**Hand-over after the visit to the regional civil protection agency**

The agency will buy by open tender. Its crews carry medicine, radios and rope ends to people cut off by floods or rockfall. They want a 10 inch heavy-load FPV quadcopter, flown by radio while the pilot watches video from the nose. We should plan for 2,000 a year. It is a middle-priced product: bids are compared on price, but spares and repair count too.

What they need:

- Carry 4 kg, hung under the body's centre on their own sling, which is tied round the body.
- Stay up at least 5 minutes with that load.
- Weigh no more than 1.25 kg without battery.
- Stay within 650 x 600 mm, propellers turning. That is their launch board, which is flat.
- Bear 42 N of lift at each rotor, the tender's strength case.
- Let a crew change a broken arm, with its motor, in 10 minutes using pocket tools and no soldering.
- Let the pilot set the camera by hand from level to at least 35 degrees up.
- Work in dry, dusty air up to 40 °C.

What it must fit:

- Their packs: six lithium cells, 22.2 V, 8 Ah, 850 g, with XT90 plugs.
- Their spares: motors with four M3 holes on a 19 mm circle, 10 inch propellers for an M5 shaft, boards with M3 holes on a 30.5 mm square, and 19 mm wide cameras with M2 side threads.
- Their ground station: 915 MHz control and 5.8 GHz video, with the aircraft's video antenna on an SMA thread.

Our side is the usual general works: moulding, sheet work, casting, machining, printing, welding and electronics assembly, with suppliers of profiles, fasteners, motor parts and radio units. We stock no carbon-fibre laminate.

The designer's answer:

**What four kilos ask of the rotors**

I estimate the aircraft at 1.09 kg. With pack and load it is 5.94 kg, or 58 N, so each rotor hovers at 14.6 N.

A 254 mm disc covers 0.0507 m². Ideal hover power is 14.6^1.5 / √(2 × 1.2 × 0.0507) = 160 W a rotor. At an assumed 50% overall efficiency, four rotors draw 1,280 W, or 58 A at 22.2 V. Using 80% of 8 Ah gives 6.6 minutes.

The frame's case is the tender's 42 N at each rotor, nearly three times hover.

**Keeping the discs apart and off the body**

The motors stand 332 mm apart across the body and 274 mm along it. Neighbouring discs clear by 20 mm, and the swept outline is 586 x 528 mm.

A square layout with the same 20 mm gap would be smaller, but its blade tips would pass 10 mm from the centreline, close to the tail's antenna and battery leads. In the wide layout they stay 39 mm away, which leaves 78 mm between left and right discs for the pack on top.

**Arms that come off**

One plate with four arms cut from it has the fewest pieces, but a broken arm then scraps the body. Folding arms add pivots and play. I choose separate arms, clamped between a belly plate and a rear deck, both 3 mm thick. Each arm has two M3 screws and a three-pin MR60 plug. Its tongue slides in against a central key that holds deck and belly together, so the core stays rigid with an arm out.

All four bare arms are one piece, turned over at alternate corners. Once motor and leads are on, there are two kinds, one for each diagonal. Each kind also takes its own hand of propeller, so crews carry two spare sets.

**A hollow arm**

Carbon laminate would be lighter, but we don't stock it. The arm is cut from a 24 x 7 mm extrusion in 6061-T6 with an 8 x 4.6 mm hollow. Leaving it solid would add about 20 g an arm (36 mm² × 202 mm × 2.7 g/cm³) for a fifth more bending stiffness. An open channel would be weak in torsion.

At the clamp's edge, 162 mm from the motor, 42 N gives 6.8 N m. On about 330 mm⁴ that is 72 MPa, against a yield of 240 MPa. The motor rises about 3 mm: 42 × 162³ / (3 × 69,000 × 300).

If the clamp bears only at its ends, 27 mm apart, the deck's edge takes 42 × 189 / 27 = 290 N. That edge lies 10 mm beyond the arm screw, so the deck sees 2.9 N m on a net 10.8 x 3 mm section: 180 MPa. Hence 7075-T6 for the plates, which yields near 500 MPa.

**Two bay heights in one body**

At 40 degrees the camera and its lens are 28 mm high. The boards need less. A single lower plate would make the whole body as tall as the nose. Instead the belly plate runs forward under the arms and the deck runs back over them, which gives 33 mm in the nose and 23 mm behind. In the rear bay the board nuts end 1.4 mm below the top plate.

The camera sits between two cheeks with tabs in the belly and top plates. On each side one M2 screw is the pivot and another runs in an arc slot, whose ends stop it at 0 and 40 degrees.

**Direct drive**

Gearing would allow a smaller motor, but adds wear in dust. I use an outrunner with a 32 x 15 mm stator, wound for 900 rpm/V. Its torque is 0.0106 N m/A: 0.32 N m at the rated 30 A and 0.62 N m at 58 A for short steering bursts.

In hover, 160 W at 60% blade efficiency is 267 W. With an assumed thrust coefficient of 0.14 the speed is about 8,700 rpm, so the torque is 0.29 N m. That is close to the rating.

Two 5 x 11 x 5 bearings, 17.5 mm between centres, carry the shaft. Lift passes through an end screw, washer and O-ring to the lower bearing, so the bell lifts off once the screw is out.

**Current and heat**

Each motor has its own 60 A bridge on one speed controller. At 30 A the transistors conduct with 4 × 30² × 2 × 1.6 mΩ = 11.5 W. With switching I estimate 19 W, and about 50 K over the air with a finned sink beneath.

Each arm's three 16 AWG leads run under a glued cover. The 12 AWG battery leads are tied to two standoffs and rise through a notch in the top plate. A TPU guard 0.8 mm thick lines the notch, since the bare edge of the sheet could wear through their insulation and short the pack. The signal sockets have 8, 5, 4 and 3 ways, so no plug fits a socket of another voltage.

**Processes for 2,000 a year**

- Plates, key and cheeks are routed from 7075 sheet. Pockets in belly, deck and top plate leave a 1 mm floor and save mass.
- Arms (8,000 a year) and heat sink repay simple extrusion dies.
- Motor base, cap, flux ring, shaft and standoffs are turned. Casting dies would not pay at these numbers.
- Propellers are moulded in PA6-GF30. The tail mount, the lead guard and the caps that close the arms' hollows are moulded in TPU.
- Stators, magnets, bearings, camera, transmitter, receiver, antennas and plugs are bought.

**Building and mending it**

The press nuts and board screws go into the deck first, then key and belly, then each arm with its screws. Motors are built and balanced aside. Boards, transmitter, receiver, camera and tail mount follow, then the top plate with its lead guard and pack pads on, and the propellers last. To change an arm, the crew parts its plug, takes out two screws from below and slides it outward.

**Check against the brief**

- 4 kg load: missed. Hover torque is about 90% of the motor's rating, but there is no hook, and a sling tied round the waist crosses the motor leads. Nothing stops it slipping, chafing or pressing on them, and the load may fall. Rounded guides have to be worked out from the width of the agency's sling, its way past the leads and its pull on the plates, then proved under load. The reserve for gusts is missed too.
- 5 minutes aloft: to be tested; 6.6 by estimate.
- 1.25 kg: met by estimate at 1.09 kg, though 9% over my own aim of 1,000 g.
- 650 x 600 mm: met, 586 x 528 mm.
- 42 N a rotor: to be tested. Arm and deck hold by the sums above; the screws, bearings and O-ring in the lift path are still to be proved.
- Arm change in 10 minutes: to be tested. Two screws and one plug, no soldering. But both screws take thread lock, which needs hours to cure fully, so spare arms must come with screws that carry a dry locking patch.
- Camera to 35 degrees: met, 0 to 40.
- 40 °C and dust: to be tested. The board would reach about 90 °C, and the bearing shields are the motor's only seals.
- Packs, spares and radio: met at the faces named. The pack rests on two silicone pads 4 mm thick, since screw heads stand 1.65 mm above the top plate and would press into its cells. That leaves 2.35 mm over the heads, where the front strap passes.
- Middle price: not costed.

Weak spots, of which I accept the second:

- The plug's 90 A limits all four rotors together to about 79 N, only 1.35 times the laden weight. Climb and gust reserve are modest. The usual reserve, about twice, is missed, and a gust can bring the aircraft down on people. Everything from pack to motors must be proved in bursts of 58 × 2^1.5 × 22.2 / 19.8 = 184 A, with the pack down to 3.3 V a cell and each motor giving 2 × 0.29 = 0.58 N m of its 0.62; 184 A is twice the plug's rating, so a stronger one is needed. That would mean refitting the agency's packs, which the agency has yet to be asked about.
- The hollow arm yields sooner in a crash than a solid one.
- There are no legs; the aircraft lands on its belly screw heads. They are only 1.65 mm high, so on the launch board it would rock on any thicker sling tied round it. It needs feet taller than the sling.
- There is no fuse. A radio switch disarms the motors, and only the battery plug isolates. A short could start a fire, yet a fuse that blew in flight would drop aircraft and load. Instead the guard in the top plate's notch keeps the battery leads off its edge, and each new aircraft is first powered up through a current limiter.

Open points, not yet in the model that follows:

- Sling guides, and feet to suit the sling.
- Patched screws for the arms.
- Everything from pack to motors for the bursts, the plug first.

All of them hold up release.

design.py (build123d, millimetres) builds the pieces and their assembly, and ends with product, the parts list, where each made piece names the folder of its shop programs. Its other words: bodies: what moves as one, the first standing still; joins: how the copies of a body hold; joints: a tree, each at 0 in the pose drawn; holds_by: the pair that keeps a setting, or hand, or load; stops: copies that meet at the end of a range; cables: drawn only; order: each copy with the way it comes from, and how far; show: about six seconds of the product at work; in_place: wound, tied or threaded where it sits; carries: the load of its use; yearly: how many are made in a year; spec: the ratings, loads, sizes and flows of such a product; drives: what moves each axis; tools: tool points with their payload; balances: it walks, flies, swims or balances. Part 1 of 2:

FILE: design.py
"""Ten inch heavy-load FPV quadcopter with plug-in arms. The nose points to -y; left is +x."""
import math

from build123d import *


# Screws
M2, M3, M5 = 2, 3, 5
M2_CLEAR, M3_CLEAR, M3_CORE = 2.2, 3.2, 2.5
BUTTON_D, BUTTON_H, SUNK_D = 5.7, 1.65, 6.72  # ISO 7380 and ISO 10642
NUT_AF, NUT_H, LOCK_NUT_H = 5.5, 2.4, 4

# Levels: the aircraft stands on the screw heads under its belly
PLATE_T, ARM_T, TOP_T, CHEEK_T = 3, 7, 2, 2
BAY_H = 23
NOSE_H = BAY_H + PLATE_T + ARM_T
BELLY_Z = BUTTON_H
ARM_Z = BELLY_Z + PLATE_T
DECK_Z = ARM_Z + ARM_T
BAY_Z = DECK_Z + PLATE_T
TOP_Z = BAY_Z + BAY_H

# Arms: r runs along an arm from its origin, t across it toward the tongue
MOTOR_X, MOTOR_Y = 166, 137
ARM_ORIGIN_Y = 4
ARM_L = math.hypot(MOTOR_X, MOTOR_Y - ARM_ORIGIN_Y)
ARM_COS, ARM_SIN = MOTOR_X / ARM_L, (MOTOR_Y - ARM_ORIGIN_Y) / ARM_L
ARM_ROOT_W, ARM_NECK_W, PAD_W = 14, 11.6, 22
PAD_NECK, PAD_FROM, PAD_TO, PAD_TIP, PAD_TIP_R = -19, -10, 12.5, 22.3, 3
PAD_BORE = 8.5
HOLLOW_W, HOLLOW_H, HOLLOW_R, HOLLOW_ACROSS = 8, 4.6, 0.8, -0.2  # runs through the whole arm, set aside to clear the root screw
END_CAP_FROM, END_CAP_GRIP, END_CAP_LEAD, END_CAP_SUNK = 14, 0.3, 0.6, 0.2
TONGUE_IN, TONGUE_OUT, TONGUE_NOSE = 2.5, 10.5, 7.2
TONGUE_HEEL, NOTCH_R, SWELL_FROM, SWELL_TO = 9.5, 23.5, 30, 43
ROOT_PLAY, ARM_CHAMFER = 0.1, 0.5
TONGUE_RELIEF, TONGUE_RELIEF_TO = 0.2, 21  # play of the tongue between the plates
ARM_SCREW_R = 41
KEY_REACH, KEY_BORE, KEY_SCREW = 14.5, 8, (5, 6.5)
CORNERS = [(1, -1), (-1, -1), (-1, 1), (1, 1)]  # front left, front right, rear right, rear left

# Plates
NOSE_POST, MID_POST, TAIL_POST = (14.8, -86), (16.5, 25.2), (11.5, 108)
LOBE_R, LOBE_W, WAIST_X = 51, 15, 21
BELLY_X, BELLY_TIP_Y, BELLY_CORNER_Y, BELLY_FLARE_Y = 17.5, -92, -89, -36.5
BELLY_VENTS, VENT_D = [(0, -77.5), (0, -53.5), (10.5, -53.5), (0, -41.5), (7, -32)], 6
DECK_X, DECK_TAPER_Y, TAIL_X, TAIL_Y = 19, 75, 15, 111.7
DECK_NOTCH_X, DECK_NOTCH_Y = 6, 105
DECK_WINDOW = 18
CLINCH_HOLE, CLINCH_BITE, CLINCH_SHANK, CLINCH_D, CLINCH_H = 4.2, 0.09, 1.4, 6.3, 1.5
TOP_NOSE_X, TOP_X, TOP_TAIL_X = 18, 19.7, 16.5
TOP_FRONT_Y, TOP_STEPS_Y = -89.6, (-48, -42, 57, 80)
TOP_SCALLOP = [(5, -82), (12, TOP_FRONT_Y)]
LEAD_NOTCH_X, LEAD_NOTCH_Y = 6.5, 99.5
GUARD_T, GUARD_LIP, GUARD_LIP_TO = 0.8, 1.2, 104  # the lips end short of the tail mount's sleeves
PACK_PAD, PACK_PAD_Y = (34, 14, 4), 40  # higher than a screw head with the strap over it
WINDOW_Y, WINDOW_W, WINDOW_L = -53.3, 17, 9.6
RHOMB_X, RHOMB_W, RHOMB_L, RHOMB_LEAN, RHOMB_Y = 7.4, 5.6, 10.6, 2.6, (-25.2, 17.3)
CHEVRONS = [(-12, 3), (-3, 3), (45, 3.4), (63.5, 3.4), (80, 3.4)]  # apex, width
CHEVRON_X, CHEVRON_SWEEP = 9.3, 5
STACK = 30.5  # standard square of FPV boards, M3
VTX_Y = 60.5
POCKET_FLOOR, POCKET_R = 1, 2.4  # lightening pockets in the undersides, each as x of its middle, width, y from, y to
WAIST_POCKET = (15, 8, -10, 10)
BELLY_POCKETS = [(0, 15, -87, -58.5), (0, 24, -48.5, -37), WAIST_POCKET]
DECK_POCKETS = [WAIST_POCKET, (0, 23, 28, 102.5)]
TOP_POCKETS = [(0, 15, -80, -60), (0, 30, -46.5, -33.5), (14.5, 5, -20, 20), (0, 24, 25.5, 42), (0, 30, 52.5, 60.5), (0, 26, 71, 77), (0, 25, 87.5, 97.5)]

# Standoffs
POST_D, POST_WAIST, POST_GRIP, POST_BLEND, POST_TAP, POST_DRILL = 6, 4.8, 6, 1.5, 8.5, 11
EDGE = 0.3  # lead-in of turned pieces

# Camera: 19 mm micro format
CAMERA_W, CAMERA_FRONT, CAMERA_BACK, LENS_D, LENS_REACH, GLASS_D = 19, 4, 11, 14, 13.5, 8
CAMERA_Y, CAMERA_H = -74, 16
CAMERA_Z = ARM_Z + CAMERA_H
CAMERA_TILT, CAMERA_CLAMP_R = 40, 5.5
CAMERA_TAP, WAVE_D, WAVE_T = 4.5, 4.5, 0.6
CHEEK_X = CAMERA_W / 2 + CHEEK_T / 2
TAB_Y, TAB_L, TAB_SLOT_L, TAB_SLOT_W, TAB_RELIEF = -72.8, 13.4, 15, 2.2, 2
CHEEK_FRONT = [(-82.5, 0), (-82.5, 2.5), (-78, 9), (-78.5, 22), (-82.5, 29.5), (-82.5, NOSE_H)]
CHEEK_BACK = [(-63, NOSE_H), (-63, 29), (-65.5, 22), (-62.5, 12), (-59.5, 3), (-59.5, 0)]

# Motor 3215, 900 rpm/V, 12 slots and 14 poles; heights from the arm's top face
MOTOR_PCD, FOOT_T, FOOT_LOBE_D = 19, 5, 6.6
TUBE_D, TUBE_SHOULDER_D, TUBE_H, TUBE_BORE = 14, 15.6, 23.5, 9.5
BEARING_D, BEARING_W, BEARING_RACE, BEARING_SHIELD = 11, 5, 6.9, 7.3  # 685ZZ
BEARING_Z = (1, TUBE_H - BEARING_W)
STATOR_D, STATOR_H, STATOR_Z, SLOTS = 32, 15, 7.8, 12
YOKE_D, TOOTH_W, SHOE_T, SLOT_MOUTH = 17.4, 2.8, 1.1, 1.8
COIL_OVER, COIL_FROM, COIL_TO, COIL_W = 2.1, 9, 14.4, (4.4, 6.8)
POLES, AIR_GAP, MAGNET_W, MAGNET_GLUE = 14, 0.25, 6.2, 0.03
BELL_D, BELL_Z, RING_H = 38.5, 6.5, 18
RING_BORE = 35  # the wall carries the magnets' flux below the steel's knee
RIM_Z, RIM_W, RIM_EDGE, SEAT_Z, SEAT_D, SEAT_STEP = 27, 2.2, 0.6, 31, 14, 1.2
CAP_BORE, CAP_UNDER_Z, SPIGOT_BORE, RIB_H, RIB_PLAY = 6, 25.5, 33, 1, 0.1
SPOKES, SPOKE_W, SPOKE_OFFSET, SPOKE_ROOT_D, SPOKE_FILLET = 4, 3.6, 4, 16.4, 1.7
RING_PRESS, SHAFT_PRESS, BEARING_PRESS, STATOR_GLUE = 0.06, 0.03, 0.01, 0.04
JOURNAL_D, JOURNAL_PLAY = 5, 0.01  # the shaft slides through both bearings, and the bell hangs on its end screw
SHAFT_END_Z, SHAFT_TOP_Z, THREAD_Z = 0.2, 47.5, 39
COLLAR_D, COLLAR_Z, COLLAR_BOSS_D = 8.8, TUBE_H + 0.5, 6.8  # the collar takes the nut's pull, its boss meets the inner ring only
PUTTY_W, PUTTY_T, PUTTY_ANGLES = 5, 1.1, (40, 200)  # each bell has its own amounts and angles
SHAFT_STEP_Z, RELIEF_D, RELIEF_W = SEAT_Z - 0.3, 3.9, 1.5
SHAFT_TAP, SHAFT_DRILL, SHAFT_CENTRE_D, SHAFT_CENTRE_DEPTH = 7, 9, 1.6, 2.5
ORING_CORD, WASHER_D, WASHER_T = 1, 7, 0.5

# Propeller 10 x 5 inch, three blades
BLADES, HUB_D, HUB_H, HUB_BORE, HUB_ROUND, DRAFT = 3, 19, 10, 5.05, 0.8, 1
HUB_POCKETS, HUB_POCKET_D, HUB_POCKET_PCD, HUB_POCKET_DEPTH = 6, 3.4, 12, 7.5
BLADE_LAND, BLADE_CAMBER = 0.7, 0.035
BLADE = [  # radius; leading edge across and up; trailing edge across and up; thickness
    (5, 6, 2.6, -6, -2.6, 3.4),
    (13, 8.2, 3.6, -8.3, -3.6, 3.1),
    (22, 10, 4.2, -10.1, -4.3, 2.7),
    (33, 11.1, 4.3, -10.8, -4.4, 2.4),
    (46, 11.4, 3.9, -10.6, -4, 2.2),
    (60, 11, 3.2, -9.8, -3.1, 2),
    (75, 10, 2.6, -8.6, -2, 1.8),
    (90, 8.8, 2.1, -7.3, -1, 1.6),
    (104, 7.5, 1.9, -6.1, -0.1, 1.4),
    (114, 6.5, 1.8, -5.2, 0.4, 1.3),
    (120, 5.8, 1.8, -4.7, 0.6, 1.2),
    (123.5, 4.8, 1.7, -4.4, 0.7, 1.15),
    (125.7, 3, 1.5, -4.2, 0.8, 1.1),
    (127, 0.4, 1.2, -4.1, 0.8, 1.1),
]
BLADE_ANGLES = [90.6, 88.7, 41.9, -7.9]
PROP_NUT_AF, PROP_NUT_FLANGE, PROP_NUT_H = 8, 11, 5.8

# Along each arm
LEAD_D, LEAD_PITCH = 3, 3.05  # 16 AWG silicone wire
COVER_FROM, COVER_L, COVER_W, COVER_H, COVER_WALL, COVER_ROUND = 105.5, 55, 11, 4.7, 0.8, 1.6
SLEEVE_FROM, SLEEVE_L, SLEEVE_WALL = 177, 17, 0.5
PLUG_R = 54
PLUG_HANGS = [(-2, 7.5), (0, 5.8), (0, 7), (0, 6)]  # across and above each arm, as the leads carry the plugs
MR60_W, MR60_H, MR60_PITCH, MR60_PIN = 20, 8.6, 6, 3.5  # Amass MR60
MR60_SHEATH, MR60_SHROUD, MR60_COLLAR, MR60_RIDGE, MR60_SPIGOT, MR60_WALL, MR60_CUP = 9.5, 12.5, 2.5, 0.3, 9, 1, 4

# Boards
BOARD_T, BOARD_HOLE, BOARD_CORNER = 1.6, 4, 3
ESC_W, FC_W, VTX_W = 42, 38, 36.5
GROMMET_D, GROMMET_FLANGE = 6, 3  # as squeezed
GROMMET_H = BOARD_T + 2 * GROMMET_FLANGE
ESC_Z = BAY_Z + NUT_H + GROMMET_FLANGE
FC_Z = ESC_Z + GROMMET_H
ESC_TAB_X, ESC_REAR_Y, ESC_FRONT_Y, ESC_FRONT_X = 12.5, 24, -26, 0.5  # tabs for the battery leads and the link
PHASE_PAD_X, PHASE_PAD_Y, PHASE_HOLE = 19.1, (2, 6, 10), 1.8
BATTERY_PAD, BATTERY_HOLE = (8.5, 21), 3.8
FET_L, FET_W, FET_H, FET_PITCH, FET_X = 6, 5, 1, 5.75, 13.9  # SON 5 x 6
FET_ROWS = [(FET_X, FET_PITCH / 2), (FET_X, 1.5 * FET_PITCH), (8.6, 15)]  # one motor's half bridges; the last clears the grommet
THERMAL_PAD = (22, FET_W, 0.5)
SINK_L, SINK_BASE, SINK_FINS, SINK_FIN_T, SINK_FIN_H, SINK_PITCH, SINK_NOTCH, SINK_NOTCH_R = 35, 1.2, 12, 1, 2, 3, 11.6, 3.3
SINK_W = (SINK_FINS - 1) * SINK_PITCH + SINK_FIN_T
SINK_Z = ESC_Z - FET_H - THERMAL_PAD[2]
CAPACITOR_D, CAPACITOR_L, CAPACITOR_PITCH, CAPACITOR_LEG, CAPACITOR_WIRE = 12.5, 20, 5, 3.2, 0.8
CAPACITOR_X, CAPACITOR_Y, CAPACITOR_Z = -6.5, -ESC_W / 2 - 0.6, ESC_Z + BOARD_T + CAPACITOR_WIRE / 2  # its vent faces the open nose bay
CAPACITOR_PAD = (7, 7, 2)
SH_PITCH, SH_DEPTH, SH_H, SH_GRIP, SH_PRESS = 1, 4.25, 2.9, 1.8, 0.04  # JST SH side-entry sockets
LINK_WAYS, VIDEO_WAYS, RADIO_WAYS, CAMERA_WAYS = 8, 5, 4, 3  # no plug fits the socket of another voltage
LINK_X, CAMERA_PORT_X, VTX_PORT_X, RX_PORT_X, PORT_INSET = 6.5, -6.5, 4, -4.5, 0.8
VTX_SPACER, VTX_SINK_H, VTX_CROSS_W, VTX_FINS, VTX_SOCKET_X = 6, 5, 20.6, 9, 7
VTX_Z = BAY_Z + VTX_SPACER
RX_W, RX_L, RX_H, RX_Y, TAPE_T = 18, 12, 4, 95, 1

# Tail
ANTENNA_LEAN, SMA_AT = 30, (0, 120.5, BAY_Z + 16)
SMA_D, SMA_PITCH, SMA_AF, SMA_NUT_H, SMA_FLANGE, SMA_BARREL = 6.35, 0.706, 8, 1.8, 3, 7.5  # SMA, 1/4-36
SMA_HOLE, SMA_PLUG = 6.5, (2.5, 10.5)
STEM_D, STEM_TO, BOOT_D, BOOT_TO, COAX_D = 3.7, 114, 5.6, 26, 2
DISC_D, DISC_T, DISC_AT, HAT_D, HAT_AT, HAT_H = 12.5, 1, 121, 23.5, 131.5, 6
MOUNT_SLEEVE_D, MOUNT_SLEEVE_H, MOUNT_GRIP = 9.2, 13, 0.2
MOUNT_W, MOUNT_PAD_T, MOUNT_PAD_FROM, MOUNT_PAD_TO, MOUNT_KNEE, MOUNT_LEG_W, MOUNT_LEG_T = 27, 3, -9, 6, 11, 5, 5.5
DIPOLE_Y, DIPOLE_Z, DIPOLE_SPAN = 131, BELLY_Z + 5.5, 146
DIPOLE_HUB_D, DIPOLE_HUB_L, DIPOLE_BOOT_D, DIPOLE_BOOT_L, DIPOLE_WIRE, DIPOLE_TIP_D, DIPOLE_TIP_L = 4.6, 29, 3.2, 38, 1.4, 3, 12.5
CLIP_D, CLIP_L, CLIP_CATCH, CLIP_PLAY = 8.4, 33, 0.5, 0.2
XT90_W, XT90_H, XT90_L, XT90_SHEATH, XT90_PITCH, XT90_PIN = 20.9, 10.3, 21, 10.5, 11, 4.5  # Amass XT90H
XT90_AT, XT90_LEAN, BATTERY_LEAD_D = (-4, 127.5, BELLY_Z + 60), 28, 4.4
TIE_W, TIE_T, TIE_HEAD, TIE_LEAN, TIE_Z = 2.5, 1, 4.4, 45, BAY_Z + BAY_H / 2
TIE_SPAN = POST_WAIST + BATTERY_LEAD_D + 1

UP = (Align.CENTER, Align.CENTER, Align.MIN)


def on_arm(r, t, side=1, end=1):
    """x and y of a point of the arm in that corner."""
    return side * (r * ARM_COS - t * ARM_SIN), end * (ARM_ORIGIN_Y + r * ARM_SIN + t * ARM_COS)


def arm_reach(x, t):
    """How far along an arm its line t crosses x."""
    return (x + t * ARM_SIN) / ARM_COS


def four(x, y):
    return [(side * x, end * y) for side, end in CORNERS]


def pair(x, y):
    return [(x, y), (-x, y)] if x else [(x, y)]


def both_sides(half):
    """Corners (x, y, radius) of a whole outline from those of its +x half."""
    return half + [(-x, y, r) for x, y, r in reversed(half) if x]


def rounded(corners):
    """The face inside corners (x, y, radius)."""
    with BuildSketch(mode=Mode.PRIVATE) as shape:
        Polygon(*[c[:2] for c in corners], align=None)
        for x, y, radius in corners:
            if radius:
                fillet(shape.vertices().sort_by_distance((x, y, 0))[0], radius)
    face = shape.face()
    return face if face.normal_at().Z > 0 else -face


def half_section(points):
    """The face (radius, z) that is revolved about Z."""
    return Face(Wire.make_polygon([(r, 0, z) for r, z in points]))


def drill_point(d):
    return d / 2 / math.tan(math.radians(59))


def arm_hollow(more=0.0):
    """Corners (across, up, radius) of the arm's hollow about its own middle, so much wider and higher."""
    return [(t, z, HOLLOW_R + more / 2) for t, z in four((HOLLOW_W + more) / 2, (HOLLOW_H + more) / 2)]


def pockets(rows):
    """Outlines of a plate's lightening pockets."""
    with BuildSketch(mode=Mode.PRIVATE) as outlines:
        for x, width, start, end in rows:
            with Locations(*pair(x, (start + end) / 2)):
                RectangleRounded(width, end - start, POCKET_R)
    return outlines.sketch


def lobe(end):
    """Corners of the plate lobe that clamps one arm, from the waist outward."""
    half = LOBE_W / 2
    return [(*on_arm(arm_reach(WAIST_X, -half), -half, 1, end), 8), (*on_arm(LOBE_R, -half, 1, end), 3), (*on_arm(LOBE_R, half, 1, end), 3)]


def lobe_root(x, end, radius):
    return (*on_arm(arm_reach(x, LOBE_W / 2), LOBE_W / 2, 1, end), radius)


ARM_SCREWS = four(*on_arm(ARM_SCREW_R, 0))
KEY_HOLES = four(*KEY_SCREW)
DECK_KEY_HOLES, BELLY_KEY_HOLES = KEY_HOLES[0::2], KEY_HOLES[1::2]
STACK_HOLES = four(STACK / 2, STACK / 2)
VTX_HOLES = [(x, y + VTX_Y) for x, y in STACK_HOLES]
NOSE_POSTS, MID_POSTS, TAIL_POSTS = pair(*NOSE_POST), four(*MID_POST), pair(*TAIL_POST)
MOTOR_HOLES = four(MOTOR_PCD / 2 / math.sqrt(2), MOTOR_PCD / 2 / math.sqrt(2))
MAGNET_TOP_Z = STATOR_Z + STATOR_H
RING_TOP_Z = BELL_Z + RING_H


def make_arm():
    """Routed from a hollow extrusion. The closed section is stiff in torsion; it drains at the root and through the motor pad's bore."""
    post_y = MID_POST[1] - ARM_ORIGIN_Y
    post = (MID_POST[0] * ARM_COS + post_y * ARM_SIN, post_y * ARM_COS - MID_POST[0] * ARM_SIN)
    pad = [(ARM_L + PAD_NECK, ARM_NECK_W / 2, 10), (ARM_L + PAD_FROM, PAD_W / 2, 3), (ARM_L + PAD_TO, PAD_W / 2, 3)]
    root = [(SWELL_TO, ARM_ROOT_W / 2, 10), (SWELL_FROM, TONGUE_OUT, 10), (arm_reach(ROOT_PLAY, TONGUE_OUT), TONGUE_OUT, 1),
            (arm_reach(ROOT_PLAY, TONGUE_NOSE), TONGUE_NOSE, 1), (TONGUE_HEEL, TONGUE_IN, 2.5), (NOTCH_R, TONGUE_IN, 3), (NOTCH_R, -ARM_ROOT_W / 2, 1)]
    with BuildPart() as arm:
        with BuildSketch():
            add(rounded(root + [(r, -t, k) for r, t, k in pad] + [(ARM_L + PAD_TIP, 0, PAD_TIP_R)] + pad[::-1]))
        extrude(amount=ARM_T)
        chamfer(arm.edges().filter_by(Plane.XY), ARM_CHAMFER)  # leads the root in between the plates
        with Locations((0, 0, ARM_T)):
            Box(2 * TONGUE_RELIEF_TO, 4 * TONGUE_OUT, 2 * TONGUE_RELIEF, mode=Mode.SUBTRACT)
        with Locations(post, (ARM_SCREW_R, 0), *[(ARM_L + x, y) for x, y in MOTOR_HOLES]):
            Hole(M3_CLEAR / 2)
        with Locations((ARM_L, 0)):
            Hole(PAD_BORE / 2)  # room for the shaft's end screw
        with BuildSketch(Plane.YZ):
            with Locations((HOLLOW_ACROSS, ARM_T / 2)):
                add(rounded(arm_hollow()))
        extrude(amount=ARM_L + PAD_TIP, mode=Mode.SUBTRACT)
    return arm.part


def make_arm_end_cap():
    """TPU 95 A. Closes the hollow and completes the arm's point; it is pushed in either way up, until the V of the pusher lands on the arm"""
    with BuildPart() as cap:
        with BuildSketch(Plane.YZ):
            add(rounded(arm_hollow(END_CAP_GRIP)))
        extrude(amount=PAD_TIP - END_CAP_FROM)
        chamfer(cap.faces().sort_by(Axis.X)[0].edges(), END_CAP_LEAD)
        with BuildSketch():
            with Locations((-END_CAP_FROM, 0)):
                add(rounded([(PAD_TO, -PAD_W / 2, 0), (PAD_TIP, 0, PAD_TIP_R), (PAD_TO, PAD_W / 2, 0)]))
        extrude(amount=ARM_T / 2, both=True, mode=Mode.INTERSECT)
    return cap.part


def make_root_key():
    """Bow-tie between the four tongues. Deck and belly are screwed to it, so that the arms slide into a rigid core"""
    flank = TONGUE_IN - ROOT_PLAY
    nose = on_arm(arm_reach(ROOT_PLAY, TONGUE_NOSE) - ROOT_PLAY, TONGUE_NOSE - ROOT_PLAY)
    quarter = [(*on_arm(KEY_REACH, flank), 1), (*on_arm(TONGUE_HEEL - ROOT_PLAY, flank), 2), (0, nose[1], 3)]
    with BuildPart() as key:
        with BuildSketch():
            add(rounded(both_sides([(x, -y, r) for x, y, r in reversed(quarter)] + quarter)))
        extrude(amount=ARM_T)
        Hole(KEY_BORE / 2)
        with Locations(*KEY_HOLES):
            Hole(M3 / 2)
    return key.part


def make_belly_plate():
    """Lies with its outer face up."""
    half = [(0, BELLY_TIP_Y, 6), (BELLY_X + 0.5, BELLY_CORNER_Y, 3), (BELLY_X - 0.5, BELLY_FLARE_Y, 4), lobe_root(WAIST_X + 1, -1, 2),
            *lobe(-1)[::-1], *lobe(1), lobe_root(WAIST_X, 1, 6)]
    with BuildPart() as belly:
        with BuildSketch():
            add(rounded(both_sides(half)))
            with Locations(*pair(CHEEK_X, TAB_Y)):
                SlotOverall(TAB_SLOT_L, TAB_SLOT_W, rotation=90, mode=Mode.SUBTRACT)
        extrude(amount=PLATE_T)
        with Locations(*NOSE_POSTS, *MID_POSTS, *ARM_SCREWS):
            Hole(M3_CLEAR / 2)
        with Locations(*STACK_HOLES, (0, 0), *[p for vent in BELLY_VENTS for p in pair(*vent)]):
            Hole(VENT_D / 2)  # vents, and a driver's way to the stack screws
        with Locations(*[(-x, y, PLATE_T) for x, y in BELLY_KEY_HOLES]):
            CounterSinkHole(M3_CLEAR / 2, SUNK_D / 2, counter_sink_angle=90)
        extrude(Pos(0, 0, POCKET_FLOOR) * pockets(BELLY_POCKETS), amount=PLATE_T - POCKET_FLOOR, mode=Mode.SUBTRACT)
    return belly.part


def make_rear_deck():
    half = [lobe_root(WAIST_X, -1, 6), *lobe(-1)[::-1], *lobe(1), lobe_root(DECK_X, 1, 3), (DECK_X, DECK_TAPER_Y, 30),
            (TAIL_X, TAIL_Y, 3), (DECK_NOTCH_X + 2, TAIL_Y, 2), (DECK_NOTCH_X, DECK_NOTCH_Y, 3)]
    with BuildPart() as deck:
        with BuildSketch():
            add(rounded(both_sides(half)))
            Circle(KEY_BORE / 2, mode=Mode.SUBTRACT)
            with Locations((0, VTX_Y)):
                RectangleRounded(DECK_WINDOW, DECK_WINDOW, 4, mode=Mode.SUBTRACT)  # cooling air
        extrude(amount=PLATE_T)
        with Locations(*MID_POSTS, *TAIL_POSTS, *STACK_HOLES, *VTX_HOLES):
            Hole(M3_CLEAR / 2)
        with Locations(*ARM_SCREWS):
            Hole(CLINCH_HOLE / 2)
        with Locations(*[(x, y, PLATE_T) for x, y in DECK_KEY_HOLES]):
            CounterSinkHole(M3_CLEAR / 2, SUNK_D / 2, counter_sink_angle=90)
        extrude(pockets(DECK_POCKETS), amount=PLATE_T - POCKET_FLOOR, mode=Mode.SUBTRACT)
    return deck.part


def make_top_plate():
    half = [(*TOP_SCALLOP[0], 4), (*TOP_SCALLOP[1], 2), (TOP_NOSE_X + 0.3, TOP_FRONT_Y, 3.2),
            *[(x, y, 8) for x, y in zip((TOP_NOSE_X - 0.3, TOP_X, TOP_X, TOP_TAIL_X), TOP_STEPS_Y)],
            (TAIL_X, TAIL_Y, 3.3), (LEAD_NOTCH_X, TAIL_Y, 3.3), (LEAD_NOTCH_X, LEAD_NOTCH_Y, 5)]
    with BuildPart() as top:
        with BuildSketch():
            add(rounded(both_sides(half)))
            with Locations(*pair(CHEEK_X, TAB_Y)):
                SlotOverall(TAB_SLOT_L, TAB_SLOT_W, rotation=90, mode=Mode.SUBTRACT)
            with Locations((0, WINDOW_Y)):
                RectangleRounded(WINDOW_W, WINDOW_L, 1, mode=Mode.SUBTRACT)
            for y, lean in zip(RHOMB_Y, (RHOMB_LEAN, -RHOMB_LEAN)):  # strap slots
                for side in (1, -1):
                    add(rounded([(side * (RHOMB_X + i * RHOMB_W / 2), y + (j * RHOMB_L + i * lean) / 2, 0.9) for i, j in CORNERS]), mode=Mode.SUBTRACT)
            for y, w in CHEVRONS:
                slot = [(0, y - w / 2, 4), (CHEVRON_X, y + CHEVRON_SWEEP - w / 2, 1), (CHEVRON_X - w / 3, y + CHEVRON_SWEEP + w / 3, 1), (0, y + w / 2 + 0.2, 2)]
                add(rounded(both_sides(slot)), mode=Mode.SUBTRACT)
        extrude(amount=TOP_T)
        with Locations(*NOSE_POSTS, *MID_POSTS, *TAIL_POSTS):
            Hole(M3_CLEAR / 2)
        extrude(pockets(TOP_POCKETS), amount=TOP_T - POCKET_FLOOR, mode=Mode.SUBTRACT)
    return top.part


def lead_notch(more, end):
    """Corners of the top plate's notch, so much wider and deeper, as far as y = end."""
    x = LEAD_NOTCH_X + more
    return both_sides([(x, end, 0), (x, LEAD_NOTCH_Y - more, 5 + min(more, 0))])


def make_lead_guard():
    """TPU 95 A. Lines the top plate's notch, and grips its front edge between two lips"""
    height = TOP_T + 2 * GUARD_T
    with BuildPart() as guard:
        for z, more, end, thick in ((-GUARD_T, 0, TAIL_Y, height), (-GUARD_T, GUARD_LIP, GUARD_LIP_TO, GUARD_T), (TOP_T, GUARD_LIP, GUARD_LIP_TO, GUARD_T)):
            with BuildSketch(Plane.XY.offset(z)):
                add(rounded(lead_notch(more, end)))
            extrude(amount=thick)
        with BuildSketch(Plane.XY.offset(-GUARD_T)):
            add(rounded(lead_notch(-GUARD_T, TAIL_Y + 1)))
        extrude(amount=height, mode=Mode.SUBTRACT)
    return guard.part


def make_pack_pad():
    with BuildPart() as pad:
        Box(*PACK_PAD, align=UP)
    return pad.part


def make_camera_cheek():
    """Lies flat: x is the aircraft's y, y the height over the belly plate."""
    with BuildPart() as cheek:
        with BuildSketch():
            add(rounded([(x, y, 4 if 0 < y < NOSE_H else 0) for x, y in CHEEK_FRONT + CHEEK_BACK]))
            with Locations((TAB_Y, (NOSE_H + TOP_T - PLATE_T) / 2)):
                RectangleRounded(TAB_L, NOSE_H + TOP_T + PLATE_T - 0.2, 0.5)
            with Locations(*[(TAB_Y + way * (TAB_L + TAB_RELIEF) / 2, y) for way in (1, -1) for y in (0, NOSE_H)]):
                Circle(TAB_RELIEF / 2, mode=Mode.SUBTRACT)  # lets the shoulders seat
            with BuildLine(mode=Mode.PRIVATE) as swing:
                CenterArc((CAMERA_Y, CAMERA_H), CAMERA_CLAMP_R, -CAMERA_TILT, CAMERA_TILT)
            SlotArc(swing.edge(), M2_CLEAR, mode=Mode.SUBTRACT)
        extrude(amount=CHEEK_T)
        with Locations((CAMERA_Y, CAMERA_H)):
            Hole(M2_CLEAR / 2)
    return cheek.part


def standoff(length):
    """Knurled at both ends, waisted between, M3."""
    r, waist = POST_D / 2, POST_WAIST / 2
    outside = [(M3 / 2 + EDGE, 0), (r - EDGE, 0), (r, EDGE), (r, POST_GRIP), (waist, POST_GRIP + POST_BLEND)]
    inside = [(0, POST_DRILL + drill_point(M3_CORE)), (M3_CORE / 2, POST_DRILL)] if length > 2 * POST_DRILL + 4 else []
    end = inside + [(M3_CORE / 2, POST_TAP), (M3 / 2, POST_TAP), (M3 / 2, EDGE)] + outside
    with BuildPart() as post:
        revolve(half_section(end + [(x, length - z) for x, z in reversed(end)]), Axis.Z)
    return post.part


def make_long_standoff():
    return standoff(NOSE_H)


def make_short_standoff():
    return standoff(BAY_H)


COVER_SECTION = both_sides([(COVER_W / 2 - COVER_WALL, COVER_H - COVER_WALL, COVER_ROUND - COVER_WALL), (COVER_W / 2 - COVER_WALL, 0, 0), (COVER_W / 2, 0, 0),
                            (COVER_W / 2, COVER_H, COVER_ROUND)])


def make_lead_cover():
    with BuildPart() as cover:
        with BuildSketch(Plane.YZ):
            add(rounded(COVER_SECTION))
        extrude(amount=COVER_L)
    return cover.part


MOUNT_PAD = Plane(SMA_AT, x_dir=(1, 0, 0), z_dir=(0, math.sin(math.radians(ANTENNA_LEAN)), math.cos(math.radians(ANTENNA_LEAN))))
SLEEVE_Z = TOP_Z - MOUNT_SLEEVE_H


def on_pad(along, up):
    """y and z of a point of the antenna's pad."""
    return tuple(MOUNT_PAD.from_local_coords((0, along, up)))[1:]


def jack_room():
    """The SMA jack's hole, and a pocket that holds four flats of its flange against turning"""
    with BuildPart(mode=Mode.PRIVATE) as room:
        with BuildSketch(MOUNT_PAD):
            Circle(SMA_HOLE / 2)
        extrude(amount=-MOUNT_PAD_T)
        with BuildSketch(MOUNT_PAD.offset(-MOUNT_PAD_T)):
            RegularPolygon(SMA_AF / 2, 6, major_radius=False, rotation=30)
            Rectangle(SMA_AF, MOUNT_PAD_TO, align=(Align.CENTER, Align.MIN))
        extrude(amount=-SMA_FLANGE)
    return room.part


def dipole_room():
    """The T antenna snaps in from below; shoulders hold its hub at both ends, and a fork its stem"""
    with BuildPart(mode=Mode.PRIVATE) as room:
        for d, length in ((DIPOLE_HUB_D, DIPOLE_HUB_L + CLIP_PLAY), (DIPOLE_BOOT_D, CLIP_L)):
            mouth = d - 2 * CLIP_CATCH
            with BuildSketch(Plane.YZ):
                with Locations((DIPOLE_Y, DIPOLE_Z)):
                    Circle(d / 2)
                    Polygon(*[c[:2] for c in both_sides([(mouth / 2, 0, 0), (mouth / 2, -d / 2, 0), (d / 2, -CLIP_D / 2, 0)])][::-1], align=None)
            extrude(amount=length / 2, both=True)
        with BuildSketch(Plane.XZ.offset(-DIPOLE_Y)):
            with Locations((0, DIPOLE_Z)):
                Circle((DIPOLE_BOOT_D + CLIP_PLAY) / 2)
                Rectangle(DIPOLE_BOOT_D + CLIP_PLAY, CLIP_D / 2, align=(Align.CENTER, Align.MAX))
        extrude(amount=CLIP_D / 2)
    return room.part


def make_tail_mount():
    """TPU 95 A. Its sleeves stretch over the knurls of the tail standoffs: about 60 N pushes them on, and they carry 0.2 N."""
    knee_y, knee_z = on_pad(MOUNT_KNEE, 0)
    leg = [(TAIL_POST[1], TOP_Z - 1, 0), (*on_pad(MOUNT_PAD_FROM, 0), 0), (knee_y, knee_z, 4), (DIPOLE_Y + MOUNT_LEG_T / 2, DIPOLE_Z, 0), (DIPOLE_Y - CLIP_D / 2, DIPOLE_Z, 0),
           (knee_y - MOUNT_LEG_T - 1, knee_z - 3, 5), (TAIL_POST[1] + MOUNT_SLEEVE_D / 2, SLEEVE_Z + 2, 0), (TAIL_POST[1], SLEEVE_Z + 2, 0)]
    with BuildPart() as mount:
        with BuildSketch(Plane.YZ.offset(MOUNT_W / 2 - MOUNT_LEG_W), Plane.YZ.offset(-MOUNT_W / 2)):
            add(rounded(leg))
        extrude(amount=MOUNT_LEG_W)
        with BuildSketch(MOUNT_PAD):
            with Locations((0, (MOUNT_PAD_FROM + MOUNT_PAD_TO) / 2)):
                Rectangle(MOUNT_W - MOUNT_LEG_W, MOUNT_PAD_TO - MOUNT_PAD_FROM)
        extrude(amount=-MOUNT_PAD_T - SMA_FLANGE)
        with Locations((0, DIPOLE_Y, DIPOLE_Z)):
            Cylinder(CLIP_D / 2, CLIP_L, rotation=(0, 90, 0))
        with Locations(*[(x, y, SLEEVE_Z) for x, y in TAIL_POSTS]):
            Cylinder(MOUNT_SLEEVE_D / 2, MOUNT_SLEEVE_H, align=UP)
            Cylinder((POST_D - MOUNT_GRIP) / 2, MOUNT_SLEEVE_H, align=UP, mode=Mode.SUBTRACT)
            Cone(POST_D / 2 + 0.5, POST_D / 2 - 0.5, 1, align=UP, mode=Mode.SUBTRACT)
        add([jack_room(), dipole_room()], mode=Mode.SUBTRACT)
    return mount.part


# Motor
def motor_foot():
    """Four lobes with room for the leads between them."""
    with BuildSketch(mode=Mode.PRIVATE) as foot:
        Circle(TUBE_SHOULDER_D / 2 + 0.4)
        for angle in (45, -45):
            SlotOverall(MOTOR_PCD + FOOT_LOBE_D, FOOT_LOBE_D, rotation=angle)
        fillet([v for v in foot.vertices() if math.hypot(v.X, v.Y) < TUBE_SHOULDER_D / 2 + 0.5 and min(abs(v.X), abs(v.Y)) > 0.1], 2.5)
    return foot.sketch


def make_motor_base():
    seat, low, high = (BEARING_D - BEARING_PRESS) / 2, BEARING_Z[0] + BEARING_W, BEARING_Z[1]
    with BuildPart() as base:
        extrude(motor_foot(), amount=FOOT_T)
        Cylinder(TUBE_SHOULDER_D / 2, STATOR_Z, align=UP)
        Cylinder((TUBE_D - STATOR_GLUE) / 2, TUBE_H, align=UP)
        chamfer(base.edges().group_by(Axis.Z)[-1], EDGE)
        revolve(half_section([(0, 0), (seat + EDGE, 0), (seat, EDGE), (seat, low), (TUBE_BORE / 2, low), (TUBE_BORE / 2, high), (seat, high),
                              (seat, TUBE_H - EDGE), (seat + EDGE, TUBE_H), (0, TUBE_H)]), Axis.Z, mode=Mode.SUBTRACT)
        with Locations(*MOTOR_HOLES):
            Hole(M3 / 2)
    return base.part


def cap_windows():
    """What lies between the swept spokes."""
    with BuildSketch(mode=Mode.PRIVATE) as windows:
        Circle(SPIGOT_BORE / 2 - 0.3)
        Circle(SPOKE_ROOT_D / 2, mode=Mode.SUBTRACT)
        with PolarLocations(0, SPOKES):
            with Locations((BELL_D / 4, SPOKE_OFFSET)):
                Rectangle(BELL_D / 2, SPOKE_W, mode=Mode.SUBTRACT)
        fillet([v for v in windows.vertices() if min(abs(v.X), abs(v.Y)) > 0.1], SPOKE_FILLET)
    return windows.sketch


def make_motor_cap():
    bore, spigot, rim, rib_z = CAP_BORE / 2, (RING_BORE + RING_PRESS) / 2, BELL_D / 2, MAGNET_TOP_Z - RIB_H
    with BuildPart() as cap:
        revolve(half_section([(bore, CAP_UNDER_Z + EDGE), (bore + EDGE, CAP_UNDER_Z), (SPIGOT_BORE / 2, CAP_UNDER_Z), (SPIGOT_BORE / 2, rib_z), (spigot - EDGE, rib_z),
                              (spigot, rib_z + EDGE), (spigot, RING_TOP_Z), (rim, RING_TOP_Z), (rim, RIM_Z - RIM_EDGE), (rim - RIM_EDGE, RIM_Z), (rim - RIM_W, RIM_Z),
                              (SEAT_D / 2, SEAT_Z - SEAT_STEP), (SEAT_D / 2, SEAT_Z), (bore, SEAT_Z)]), Axis.Z)
        extrude(cap_windows(), amount=SEAT_Z, dir=(0, 0, 1), mode=Mode.SUBTRACT)
        with BuildSketch(Plane.XY.offset(rib_z)):  # notches that space the magnets
            with PolarLocations(spigot - 1, POLES):
                Rectangle(4, MAGNET_W + RIB_PLAY)
        extrude(amount=RIB_H, mode=Mode.SUBTRACT)
    return cap.part


def make_flux_ring():
    with BuildPart() as ring:
        with BuildSketch():
            Circle(BELL_D / 2)
            Circle(RING_BORE / 2, mode=Mode.SUBTRACT)
        extrude(amount=RING_H)
        chamfer(ring.edges().group_by(Axis.Z)[-1].sort_by(SortBy.RADIUS)[0], EDGE)
        chamfer(ring.edges().group_by(Axis.Z)[0].sort_by(SortBy.RADIUS)[-1], EDGE)
    return ring.part


def make_motor_shaft():
    r, journal, seat, tip = M5 / 2, (JOURNAL_D - JOURNAL_PLAY) / 2, (CAP_BORE + SHAFT_PRESS) / 2, SHAFT_TOP_Z
    with BuildPart() as shaft:
        revolve(half_section([
            (0, SHAFT_END_Z + SHAFT_DRILL + drill_point(M3_CORE)), (M3_CORE / 2, SHAFT_END_Z + SHAFT_DRILL), (M3_CORE / 2, SHAFT_END_Z + SHAFT_TAP),
            (M3 / 2, SHAFT_END_Z + SHAFT_TAP), (M3 / 2, SHAFT_END_Z), (r - EDGE, SHAFT_END_Z), (journal, SHAFT_END_Z + EDGE),
            (journal, TUBE_H), (COLLAR_BOSS_D / 2, TUBE_H), (COLLAR_BOSS_D / 2, COLLAR_Z), (COLLAR_D / 2, COLLAR_Z), (COLLAR_D / 2, CAP_UNDER_Z),
            (seat, CAP_UNDER_Z), (seat, SHAFT_STEP_Z - EDGE), (seat - EDGE, SHAFT_STEP_Z), (r, SHAFT_STEP_Z),
            (r, THREAD_Z - RELIEF_W), (RELIEF_D / 2, THREAD_Z - RELIEF_W), (RELIEF_D / 2, THREAD_Z), (r, THREAD_Z), (r, tip - 0.5), (r - 0.5, tip),
            (SHAFT_CENTRE_D / 2, tip), (SHAFT_CENTRE_D / 2, tip - SHAFT_CENTRE_DEPTH), (0, tip - SHAFT_CENTRE_DEPTH - drill_point(SHAFT_CENTRE_D))]), Axis.Z)
    return shaft.part


def stator_lamination():
    with BuildSketch(mode=Mode.PRIVATE) as sheet:
        Circle(STATOR_D / 2)
        Circle(STATOR_D / 2 - SHOE_T, mode=Mode.SUBTRACT)
        with PolarLocations(STATOR_D / 2, SLOTS, 180 / SLOTS):
            Rectangle(4 * SHOE_T, SLOT_MOUTH, mode=Mode.SUBTRACT)
        with PolarLocations((YOKE_D + STATOR_D) / 4 - 0.5, SLOTS):
            Rectangle((STATOR_D - YOKE_D) / 2, TOOTH_W)
        Circle(YOKE_D / 2)
        Circle(TUBE_D / 2, mode=Mode.SUBTRACT)
    return sheet.sketch


def make_stator_core():
    with BuildPart() as core:
        extrude(stator_lamination(), amount=STATOR_H)
    return core.part


def make_stator_winding():
    with BuildPart(mode=Mode.PRIVATE) as coil:
        for x, w in zip((COIL_FROM, COIL_TO), COIL_W):
            with BuildSketch(Plane.YZ.offset(x)):
                with Locations((0, STATOR_H / 2)):
                    RectangleRounded(w, STATOR_H + 2 * COIL_OVER, 2)
        loft(ruled=True)
        Box(STATOR_D, TOOTH_W, STATOR_H, align=UP, mode=Mode.SUBTRACT)
    with BuildPart() as winding:
        with PolarLocations(0, SLOTS):
            add(coil.part)
        with BuildSketch(Plane.XY.offset(-1.3)):  # jumpers from coil to coil
            Circle(COIL_FROM + 1.5)
            Circle(COIL_FROM + 0.5, mode=Mode.SUBTRACT)
        extrude(amount=1)
    return winding.part


def make_magnet():
    with BuildPart() as magnet:
        with BuildSketch():
            Circle(RING_BORE / 2 - MAGNET_GLUE)
            Circle(STATOR_D / 2 + AIR_GAP, mode=Mode.SUBTRACT)
            Rectangle(BELL_D, MAGNET_W, align=(Align.MIN, Align.CENTER), mode=Mode.INTERSECT)
        extrude(amount=STATOR_H)
    return magnet.part


def make_balancing_putty():
    """A dab on the bell's inner wall, which lies at x = 0."""
    with BuildPart() as dab:
        with BuildSketch():
            with Locations((-SPIGOT_BORE / 2, 0)):
                Circle(SPIGOT_BORE / 2)
            Ellipse(PUTTY_T, PUTTY_W / 2, mode=Mode.INTERSECT)
        extrude(amount=PUTTY_T)
    return dab.part


def tube(outside, bore, height):
    with BuildPart() as ring:
        Cylinder(outside / 2, height, align=UP)
        Hole(bore / 2)
    return ring.part


def make_bearing_inner_ring():
    return tube(BEARING_RACE, JOURNAL_D, BEARING_W)


def make_bearing_outer_ring():
    return tube(BEARING_D, BEARING_SHIELD, BEARING_W)


def make_shaft_o_ring():
    with BuildPart() as ring:
        Torus((JOURNAL_D + ORING_CORD) / 2, ORING_CORD / 2)
    return ring.part


def make_shaft_washer():
    return tube(WASHER_D, M3_CLEAR, WASHER_T)


# Propellers: the hub's middle plane is z = 0
def blade_line(row, hand, skin):
    """Points from leading to trailing edge: skin 1 on the back, -1 on the face, 0 on the mean line."""
    r, lead, lead_z, trail, trail_z, thick = row
    points = []
    for u in (0, 0.05, 0.16, 0.33, 0.55, 0.78, 1):
        mean = lead_z + (trail_z - lead_z) * u + BLADE_CAMBER * (lead - trail) * 4 * u * (1 - u)
        depth = BLADE_LAND + (thick - BLADE_LAND) * 2.6 * math.sqrt(u) * (1 - u)
        points.append(Vector(r, hand * (lead + (trail - lead) * u), mean + skin * depth / 2))
    return points


def blade_curve(points):
    return Edge.make_spline(points, parameters=[0, 0.07, 0.18, 0.35, 0.56, 0.78, 1])


def blade_section(row, hand):
    back, face = blade_line(row, hand, 1), blade_line(row, hand, -1)
    return Face(Wire([blade_curve(back), Edge.make_line(back[-1], face[-1]), blade_curve(face), Edge.make_line(face[0], back[0])]))


def propeller(hand):
    """hand 1 turns anticlockwise seen from above, -1 clockwise."""
    half, lean = HUB_H / 2, math.tan(math.radians(DRAFT))
    with BuildPart(mode=Mode.PRIVATE) as blade:
        loft([blade_section(row, hand) for row in BLADE])
    with BuildPart() as prop:
        with BuildSketch(Plane.XZ):
            add(rounded([(0, -half, 0), (HUB_D / 2 - half * lean, -half, HUB_ROUND), (HUB_D / 2, 0, 0), (HUB_D / 2 - half * lean, half, HUB_ROUND), (0, half, 0)]))
        revolve(axis=Axis.Z)
        with PolarLocations(0, BLADES):
            add(blade.part)
        Hole(HUB_BORE / 2)
        with Locations((0, 0, -half)):
            Cone(HUB_BORE / 2 + EDGE, HUB_BORE / 2, EDGE, align=UP, mode=Mode.SUBTRACT)
            with PolarLocations(HUB_POCKET_PCD / 2, HUB_POCKETS, 180 / HUB_POCKETS):
                Cone(HUB_POCKET_D / 2, HUB_POCKET_D / 2 - HUB_POCKET_DEPTH * lean, HUB_POCKET_DEPTH, align=UP, mode=Mode.SUBTRACT)
    return prop.part


def make_propeller_ccw():
    return propeller(1)


def make_propeller_cw():
    return propeller(-1)


# Fasteners
def hex_socket(across, top, depth):
    with BuildSketch(Plane.XY.offset(top), mode=Mode.PRIVATE) as socket:
        RegularPolygon(across / 2, 6, major_radius=False)
    return Solid.extrude(socket.face().moved(Pos(0, 0, top)), (0, 0, -depth))


def button_screw(length):
    """ISO 7380 M3."""
    with BuildPart() as screw:
        with BuildSketch(Plane.XZ):
            with BuildLine():
                Polyline((1.2, BUTTON_H), (0, BUTTON_H), (0, -length), (M3 / 2 - 0.35, -length), (M3 / 2, 0.35 - length), (M3 / 2, 0), (BUTTON_D / 2, 0), (BUTTON_D / 2, 0.25))
                RadiusArc((BUTTON_D / 2, 0.25), (1.2, BUTTON_H), -3)
            make_face()
        revolve(axis=Axis.Z)
        add(hex_socket(2, BUTTON_H, 1.1), mode=Mode.SUBTRACT)
    return screw.part


def make_key_screw():
    """ISO 10642 M3 x 8."""
    with BuildPart() as screw:
        revolve(half_section([(0, -8), (M3 / 2 - 0.3, -8), (M3 / 2, -7.7), (M3 / 2, (M3 - SUNK_D) / 2), (SUNK_D / 2, 0), (0, 0)]), Axis.Z)
        add(hex_socket(2, 0, 1.1), mode=Mode.SUBTRACT)
    return screw.part


def make_camera_screw():
    """ISO 4762 M2 x 6."""
    with BuildPart() as screw:
        revolve(half_section([(0, -6), (M2 / 2 - 0.25, -6), (M2 / 2, -5.75), (M2 / 2, 0), (1.9, 0), (1.9, 1.8), (1.75, 2), (0, 2)]), Axis.Z)
        add(hex_socket(1.5, 2, 1.1), mode=Mode.SUBTRACT)
    return screw.part


def make_camera_washer():
    return tube(WAVE_D, M2_CLEAR, WAVE_T)


def hex_nut(across, height, bore):
    with BuildPart() as nut:
        with BuildSketch():
            RegularPolygon(across / 2, 6, major_radius=False)
        extrude(amount=height)
        revolve(half_section([(bore / 2, 0), (across / 2, 0), (across * 0.6, across * 0.06), (across * 0.6, height - across * 0.06), (across / 2, height), (bore / 2, height)]),
                Axis.Z, mode=Mode.INTERSECT)
    return nut.part


def make_nut():
    return hex_nut(NUT_AF, NUT_H, M3)


def make_lock_nut():
    """ISO 10511 M3."""
    with BuildPart() as nut:
        add(hex_nut(NUT_AF, NUT_H, M3))
        revolve(half_section([(M3 / 2, 1), (2.6, 1), (2.6, LOCK_NUT_H - 0.4), (2.2, LOCK_NUT_H), (M3 / 2, LOCK_NUT_H)]), Axis.Z)
    return nut.part


def make_press_nut():
    shank = (CLINCH_HOLE + CLINCH_BITE) / 2
    with BuildPart() as nut:
        revolve(half_section([(M3 / 2, -CLINCH_SHANK), (shank, -CLINCH_SHANK), (shank, 0), (CLINCH_D / 2, 0), (CLINCH_D / 2, CLINCH_H), (M3 / 2, CLINCH_H)]), Axis.Z)
    return nut.part

def make_prop_nut():
    with BuildPart() as nut:
        add(hex_nut(PROP_NUT_AF, PROP_NUT_H - 1.4, M5))
        revolve(half_section([(M5 / 2, 0), (PROP_NUT_FLANGE / 2, 0), (PROP_NUT_FLANGE / 2, 0.6), (3.8, 1.4), (3.8, PROP_NUT_H - 0.6), (3.2, PROP_NUT_H), (M5 / 2, PROP_NUT_H)]), Axis.Z)
    return nut.part


def make_spacer():
    return tube(6, M3_CLEAR, VTX_SPACER)


def make_grommet():
    with BuildPart() as grommet:
        add(tube(GROMMET_D, M3, GROMMET_H))
        chamfer(grommet.edges().filter_by(GeomType.CIRCLE).group_by(SortBy.RADIUS)[-1], 0.5)
        with BuildSketch(Plane.XY.offset(GROMMET_FLANGE)):
            Circle(GROMMET_D)
            Circle(BOARD_HOLE / 2, mode=Mode.SUBTRACT)
        extrude(amount=BOARD_T, mode=Mode.SUBTRACT)
    return grommet.part


# Boards and electrics
def stack_board(width, hole):
    with BuildPart() as board:
        with BuildSketch():
            RectangleRounded(width, width, BOARD_CORNER)
        extrude(amount=BOARD_T)
        with Locations(*STACK_HOLES):
            Hole(hole / 2)
    return board.part


def make_speed_controller():
    half = ESC_W / 2
    rear = both_sides([(half, -half, BOARD_CORNER), (half, half, BOARD_CORNER), (ESC_TAB_X, half, 1), (ESC_TAB_X, ESC_REAR_Y, 1.5)])
    front = [(ESC_FRONT_X, -half, 1), (ESC_FRONT_X, ESC_FRONT_Y, 1), (ESC_TAB_X, ESC_FRONT_Y, 1), (ESC_TAB_X, -half, 1)]
    with BuildPart() as board:
        with BuildSketch():
            add(rounded(rear + front))
        extrude(amount=BOARD_T)
        with Locations(*STACK_HOLES):
            Hole(BOARD_HOLE / 2)
        with Locations(*[p for y in PHASE_PAD_Y for p in four(PHASE_PAD_X, y)]):
            Hole(PHASE_HOLE / 2)
        with Locations(*pair(*BATTERY_PAD)):
            Hole(BATTERY_HOLE / 2)
    return board.part


def make_transistor():
    with BuildPart() as transistor:
        Box(FET_L, FET_W, FET_H, align=UP)
    return transistor.part


def make_thermal_pad():
    with BuildPart() as pad:
        Box(*THERMAL_PAD, align=UP)
    return pad.part


def sink_section():
    """Corners (x, z, radius) of the finned profile; its flat back is z = 0."""
    top, corners = SINK_BASE + SINK_FIN_H, []
    for k in range(SINK_FINS):
        x = k * SINK_PITCH - SINK_W / 2
        corners += [(x, SINK_BASE, 0.4), (x, top, 0.4), (x + SINK_FIN_T, top, 0.4), (x + SINK_FIN_T, SINK_BASE, 0.4)]
    return [(-SINK_W / 2, 0, 0), *corners[1:-1], (SINK_W / 2, 0, 0)]


def make_heat_sink():
    """Hangs under the speed controller with its fins along the airstream; the grommets locate its notches"""
    with BuildPart() as sink:
        with BuildSketch(Plane.XZ):
            add(rounded(sink_section()))
        extrude(amount=SINK_L / 2, both=True)
        with BuildSketch():
            with Locations(*four(SINK_NOTCH + SINK_W / 4, SINK_NOTCH + SINK_W / 4)):
                RectangleRounded(SINK_W / 2, SINK_W / 2, SINK_NOTCH_R)
        extrude(amount=SINK_BASE + SINK_FIN_H, mode=Mode.SUBTRACT)
    return sink.part


def make_flight_controller():
    return stack_board(FC_W, BOARD_HOLE)


def make_capacitor():
    """Lies along +y from its bung; the legs point to -y."""
    with BuildPart() as can:
        with BuildSketch(Plane.XZ):
            Circle(CAPACITOR_D / 2)
        extrude(amount=-CAPACITOR_L)
        fillet(can.edges().filter_by(GeomType.CIRCLE), 0.6)
        with BuildSketch(Plane.XZ):
            with Locations(*pair(CAPACITOR_PITCH / 2, 0)):
                Rectangle(CAPACITOR_WIRE, CAPACITOR_WIRE)
        extrude(amount=CAPACITOR_LEG)
    return can.part


def make_capacitor_pad():
    with BuildPart() as pad:
        Box(*CAPACITOR_PAD, align=UP)
        with Locations((0, 0, CAPACITOR_Z - BAY_Z)):
            Cylinder(CAPACITOR_D / 2, CAPACITOR_L, rotation=(90, 0, 0), mode=Mode.SUBTRACT)
    return pad.part


def make_cable_tie():
    """Lashed aslant round a standoff's waist and a battery lead."""
    along = POST_WAIST / math.cos(math.radians(TIE_LEAN)) + TIE_W + 0.5
    with BuildPart() as tie:
        with BuildSketch():
            RectangleRounded(TIE_SPAN + 2 * TIE_T, along + 2 * TIE_T, 2 + TIE_T)
            RectangleRounded(TIE_SPAN, along, 2, mode=Mode.SUBTRACT)
        extrude(amount=TIE_W / 2, both=True)
        with Locations((0, (along + TIE_HEAD) / 2 + TIE_T - 0.2, -TIE_W / 2)):
            Box(TIE_HEAD, TIE_HEAD, TIE_W + TIE_T, align=UP)
    return tie.part


def sh_socket(ways):
    """Stands on z = 0 with its mouth at y = 0, open toward -y."""
    with BuildPart() as socket:
        Box(ways * SH_PITCH + 2, SH_DEPTH, SH_H, align=(Align.CENTER, Align.MIN, Align.MIN))
        with Locations((0, 0, SH_H / 2)):
            Box(ways * SH_PITCH + 0.8, SH_DEPTH - 1, SH_H - 1, align=(Align.CENTER, Align.MIN, Align.CENTER), mode=Mode.SUBTRACT)
    return socket.part


def sh_plug(ways):
    with BuildPart() as plug:
        with Locations((0, 0, SH_H / 2)):
            Box(ways * SH_PITCH + 0.8 + SH_PRESS, SH_DEPTH - 1, SH_H - 1, align=(Align.CENTER, Align.MIN, Align.CENTER))
            Box(ways * SH_PITCH + 2, SH_GRIP, SH_H - 0.3, align=(Align.CENTER, Align.MAX, Align.CENTER))
        with BuildSketch(Plane.XZ.offset(SH_GRIP)):
            with Locations((0, SH_H / 2)):
                with GridLocations(SH_PITCH, 1, ways, 1):
                    Rectangle(0.8, 0.9)
        extrude(amount=-1, mode=Mode.SUBTRACT)
    return plug.part


def make_transmitter_board():
    with BuildPart() as board:
        add(stack_board(VTX_W, M3_CLEAR))
        with Locations((-VTX_SOCKET_X, VTX_W / 2 - 2, BOARD_T)):
            Box(3.6, 4, 3.6, align=UP)  # MMCX antenna jack
    return board.part


def make_transmitter_sink():
    with BuildPart() as sink:
        with BuildSketch():
            with Locations((0, -2.5)):
                Rectangle(VTX_CROSS_W, VTX_W - 6)
            Rectangle(VTX_W - 1, VTX_CROSS_W)
        extrude(amount=VTX_SINK_H)
        with BuildSketch(Plane.XY.offset(VTX_SINK_H)):
            with GridLocations(3, 1, VTX_FINS + 1, 1):
                Rectangle(1.6, 2 * VTX_W)
        extrude(amount=-2.5, mode=Mode.SUBTRACT)
    return sink.part


def make_transmitter_shield():
    with BuildPart() as shield:
        with BuildSketch():
            Rectangle(VTX_CROSS_W, VTX_W - 3)
            Rectangle(VTX_W - 3, VTX_CROSS_W)
        extrude(amount=-3.5)
    return shield.part


def make_receiver():
    with BuildPart() as receiver:
        Box(RX_W, RX_L, RX_H, align=UP)
        fillet(receiver.edges().filter_by(Axis.Y), 1.2)
    return receiver.part


def make_receiver_tape():
    with BuildPart() as tape:
        Box(RX_W - 3, RX_L - 1, TAPE_T, align=UP)
    return tape.part


def make_camera():
    """The origin is on the tilt axis; it looks toward -y."""
    with BuildPart() as camera:
        with BuildSketch(Plane.XZ.offset(CAMERA_FRONT)):
            RectangleRounded(CAMERA_W, CAMERA_W, 2.5)
        extrude(amount=-CAMERA_FRONT - CAMERA_BACK)
        with BuildSketch(Plane.XY):
            Polygon((0, 0), (0, 1 - LENS_REACH), (GLASS_D / 2, 1 - LENS_REACH), (GLASS_D / 2, 0.5 - LENS_REACH), (LENS_D / 2 - 1.5, -LENS_REACH), (LENS_D / 2 - 0.4, -LENS_REACH),
                    (LENS_D / 2, 0.4 - LENS_REACH), (LENS_D / 2, 4 - LENS_REACH), (6, 4 - LENS_REACH), (6, -CAMERA_FRONT - 2), (7.5, -CAMERA_FRONT - 2), (7.5, 0), align=None)
        revolve(axis=Axis.Y)
        with BuildSketch(Plane.YZ.offset(CAMERA_W / 2 - CAMERA_TAP), Plane.YZ.offset(-CAMERA_W / 2)):
            with Locations((0, 0), (CAMERA_CLAMP_R, 0)):
                Circle(M2 / 2)
        extrude(amount=CAMERA_TAP, mode=Mode.SUBTRACT)
        with Locations((4, CAMERA_BACK, 6.5)):
            Box(6, 3, 3)  # socket of its harness
    return camera.part


def make_camera_glass():
    with BuildPart() as glass:
        with BuildSketch(Plane.XY):
            with BuildLine():
                Polyline((0, -LENS_REACH), (0, 1 - LENS_REACH), (GLASS_D / 2, 1 - LENS_REACH), (GLASS_D / 2, 0.7 - LENS_REACH))
                TangentArc((0, -LENS_REACH), (GLASS_D / 2, 0.7 - LENS_REACH), tangent=(1, 0))
            make_face()
        revolve(axis=Axis.Y)
    return glass.part


def mr60_outline(less=0.0):
    """Keyed by two cut corners."""
    w, h = MR60_W / 2 - less, MR60_H / 2 - less
    return rounded([(w, -h, 1.8 - less), (w, h, 3.4 - less), (-w, h, 3.4 - less), (-w, -h, 1.8 - less)])


def make_arm_plug_male():
    """The half on the body: shroud and three pins, along +x."""
    with BuildPart() as male:
        with BuildSketch(Plane.YZ):
            add(mr60_outline())
        extrude(amount=MR60_SHROUD)
        with BuildSketch(Plane.YZ.offset(MR60_SHROUD)):
            add(mr60_outline(MR60_WALL))
        extrude(amount=-MR60_SPIGOT, mode=Mode.SUBTRACT)
        with BuildSketch(Plane.YZ.offset(-MR60_CUP)):
            with GridLocations(MR60_PITCH, 1, 3, 1):
                Circle(MR60_PIN / 2)
        extrude(amount=MR60_CUP + MR60_SHROUD - 1.5)
    return male.part


def make_arm_plug_female():
    """The half on the arm: collar, and a spigot toward -x with three sockets."""
    with BuildPart() as female:
        with BuildSketch(Plane.YZ):
            add(mr60_outline(-MR60_RIDGE))
        extrude(amount=MR60_COLLAR)
        with BuildSketch(Plane.YZ):
            add(mr60_outline(MR60_WALL + 0.05))
            with GridLocations(MR60_PITCH, 1, 3, 1):
                Circle(MR60_PIN / 2, mode=Mode.SUBTRACT)
        extrude(amount=0.2 - MR60_SPIGOT)
        with BuildSketch(Plane.YZ.offset(MR60_COLLAR)):
            with GridLocations(MR60_PITCH, 1, 3, 1):
                Circle(MR60_PIN / 2)
        extrude(amount=MR60_CUP)
    return female.part


def make_arm_plug_sheath():
    """Covers the solder cups; the leads leave toward +x."""
    with BuildPart() as sheath:
        with BuildSketch(Plane.YZ):
            add(mr60_outline())
            with GridLocations(MR60_PITCH, 1, 3, 1):
                Circle(MR60_PIN / 2, mode=Mode.SUBTRACT)
        extrude(amount=MR60_SHEATH)
        with BuildSketch(Plane.YZ.offset(MR60_SHEATH)):
            add(mr60_outline(MR60_WALL))
        extrude(amount=-4.5, mode=Mode.SUBTRACT)
        with Locations(*[(MR60_SHEATH / 2 + 1, 0, way * MR60_H / 2) for way in (1, -1)]):
            with GridLocations(1.8, 1, 3, 1):
                Box(0.7, MR60_W - 8, 0.6, mode=Mode.SUBTRACT)  # finger grooves
    return sheath.part


def make_lead_sleeve():
    w, h = 3 * LEAD_PITCH + 0.6, LEAD_D + 0.5
    with BuildPart() as sleeve:
        with BuildSketch(Plane.YZ):
            with Locations((0, h / 2 + SLEEVE_WALL)):
                RectangleRounded(w + 2 * SLEEVE_WALL, h + 2 * SLEEVE_WALL, 1.5)
                RectangleRounded(w, h, 1, mode=Mode.SUBTRACT)
        extrude(amount=SLEEVE_L)
    return sleeve.part
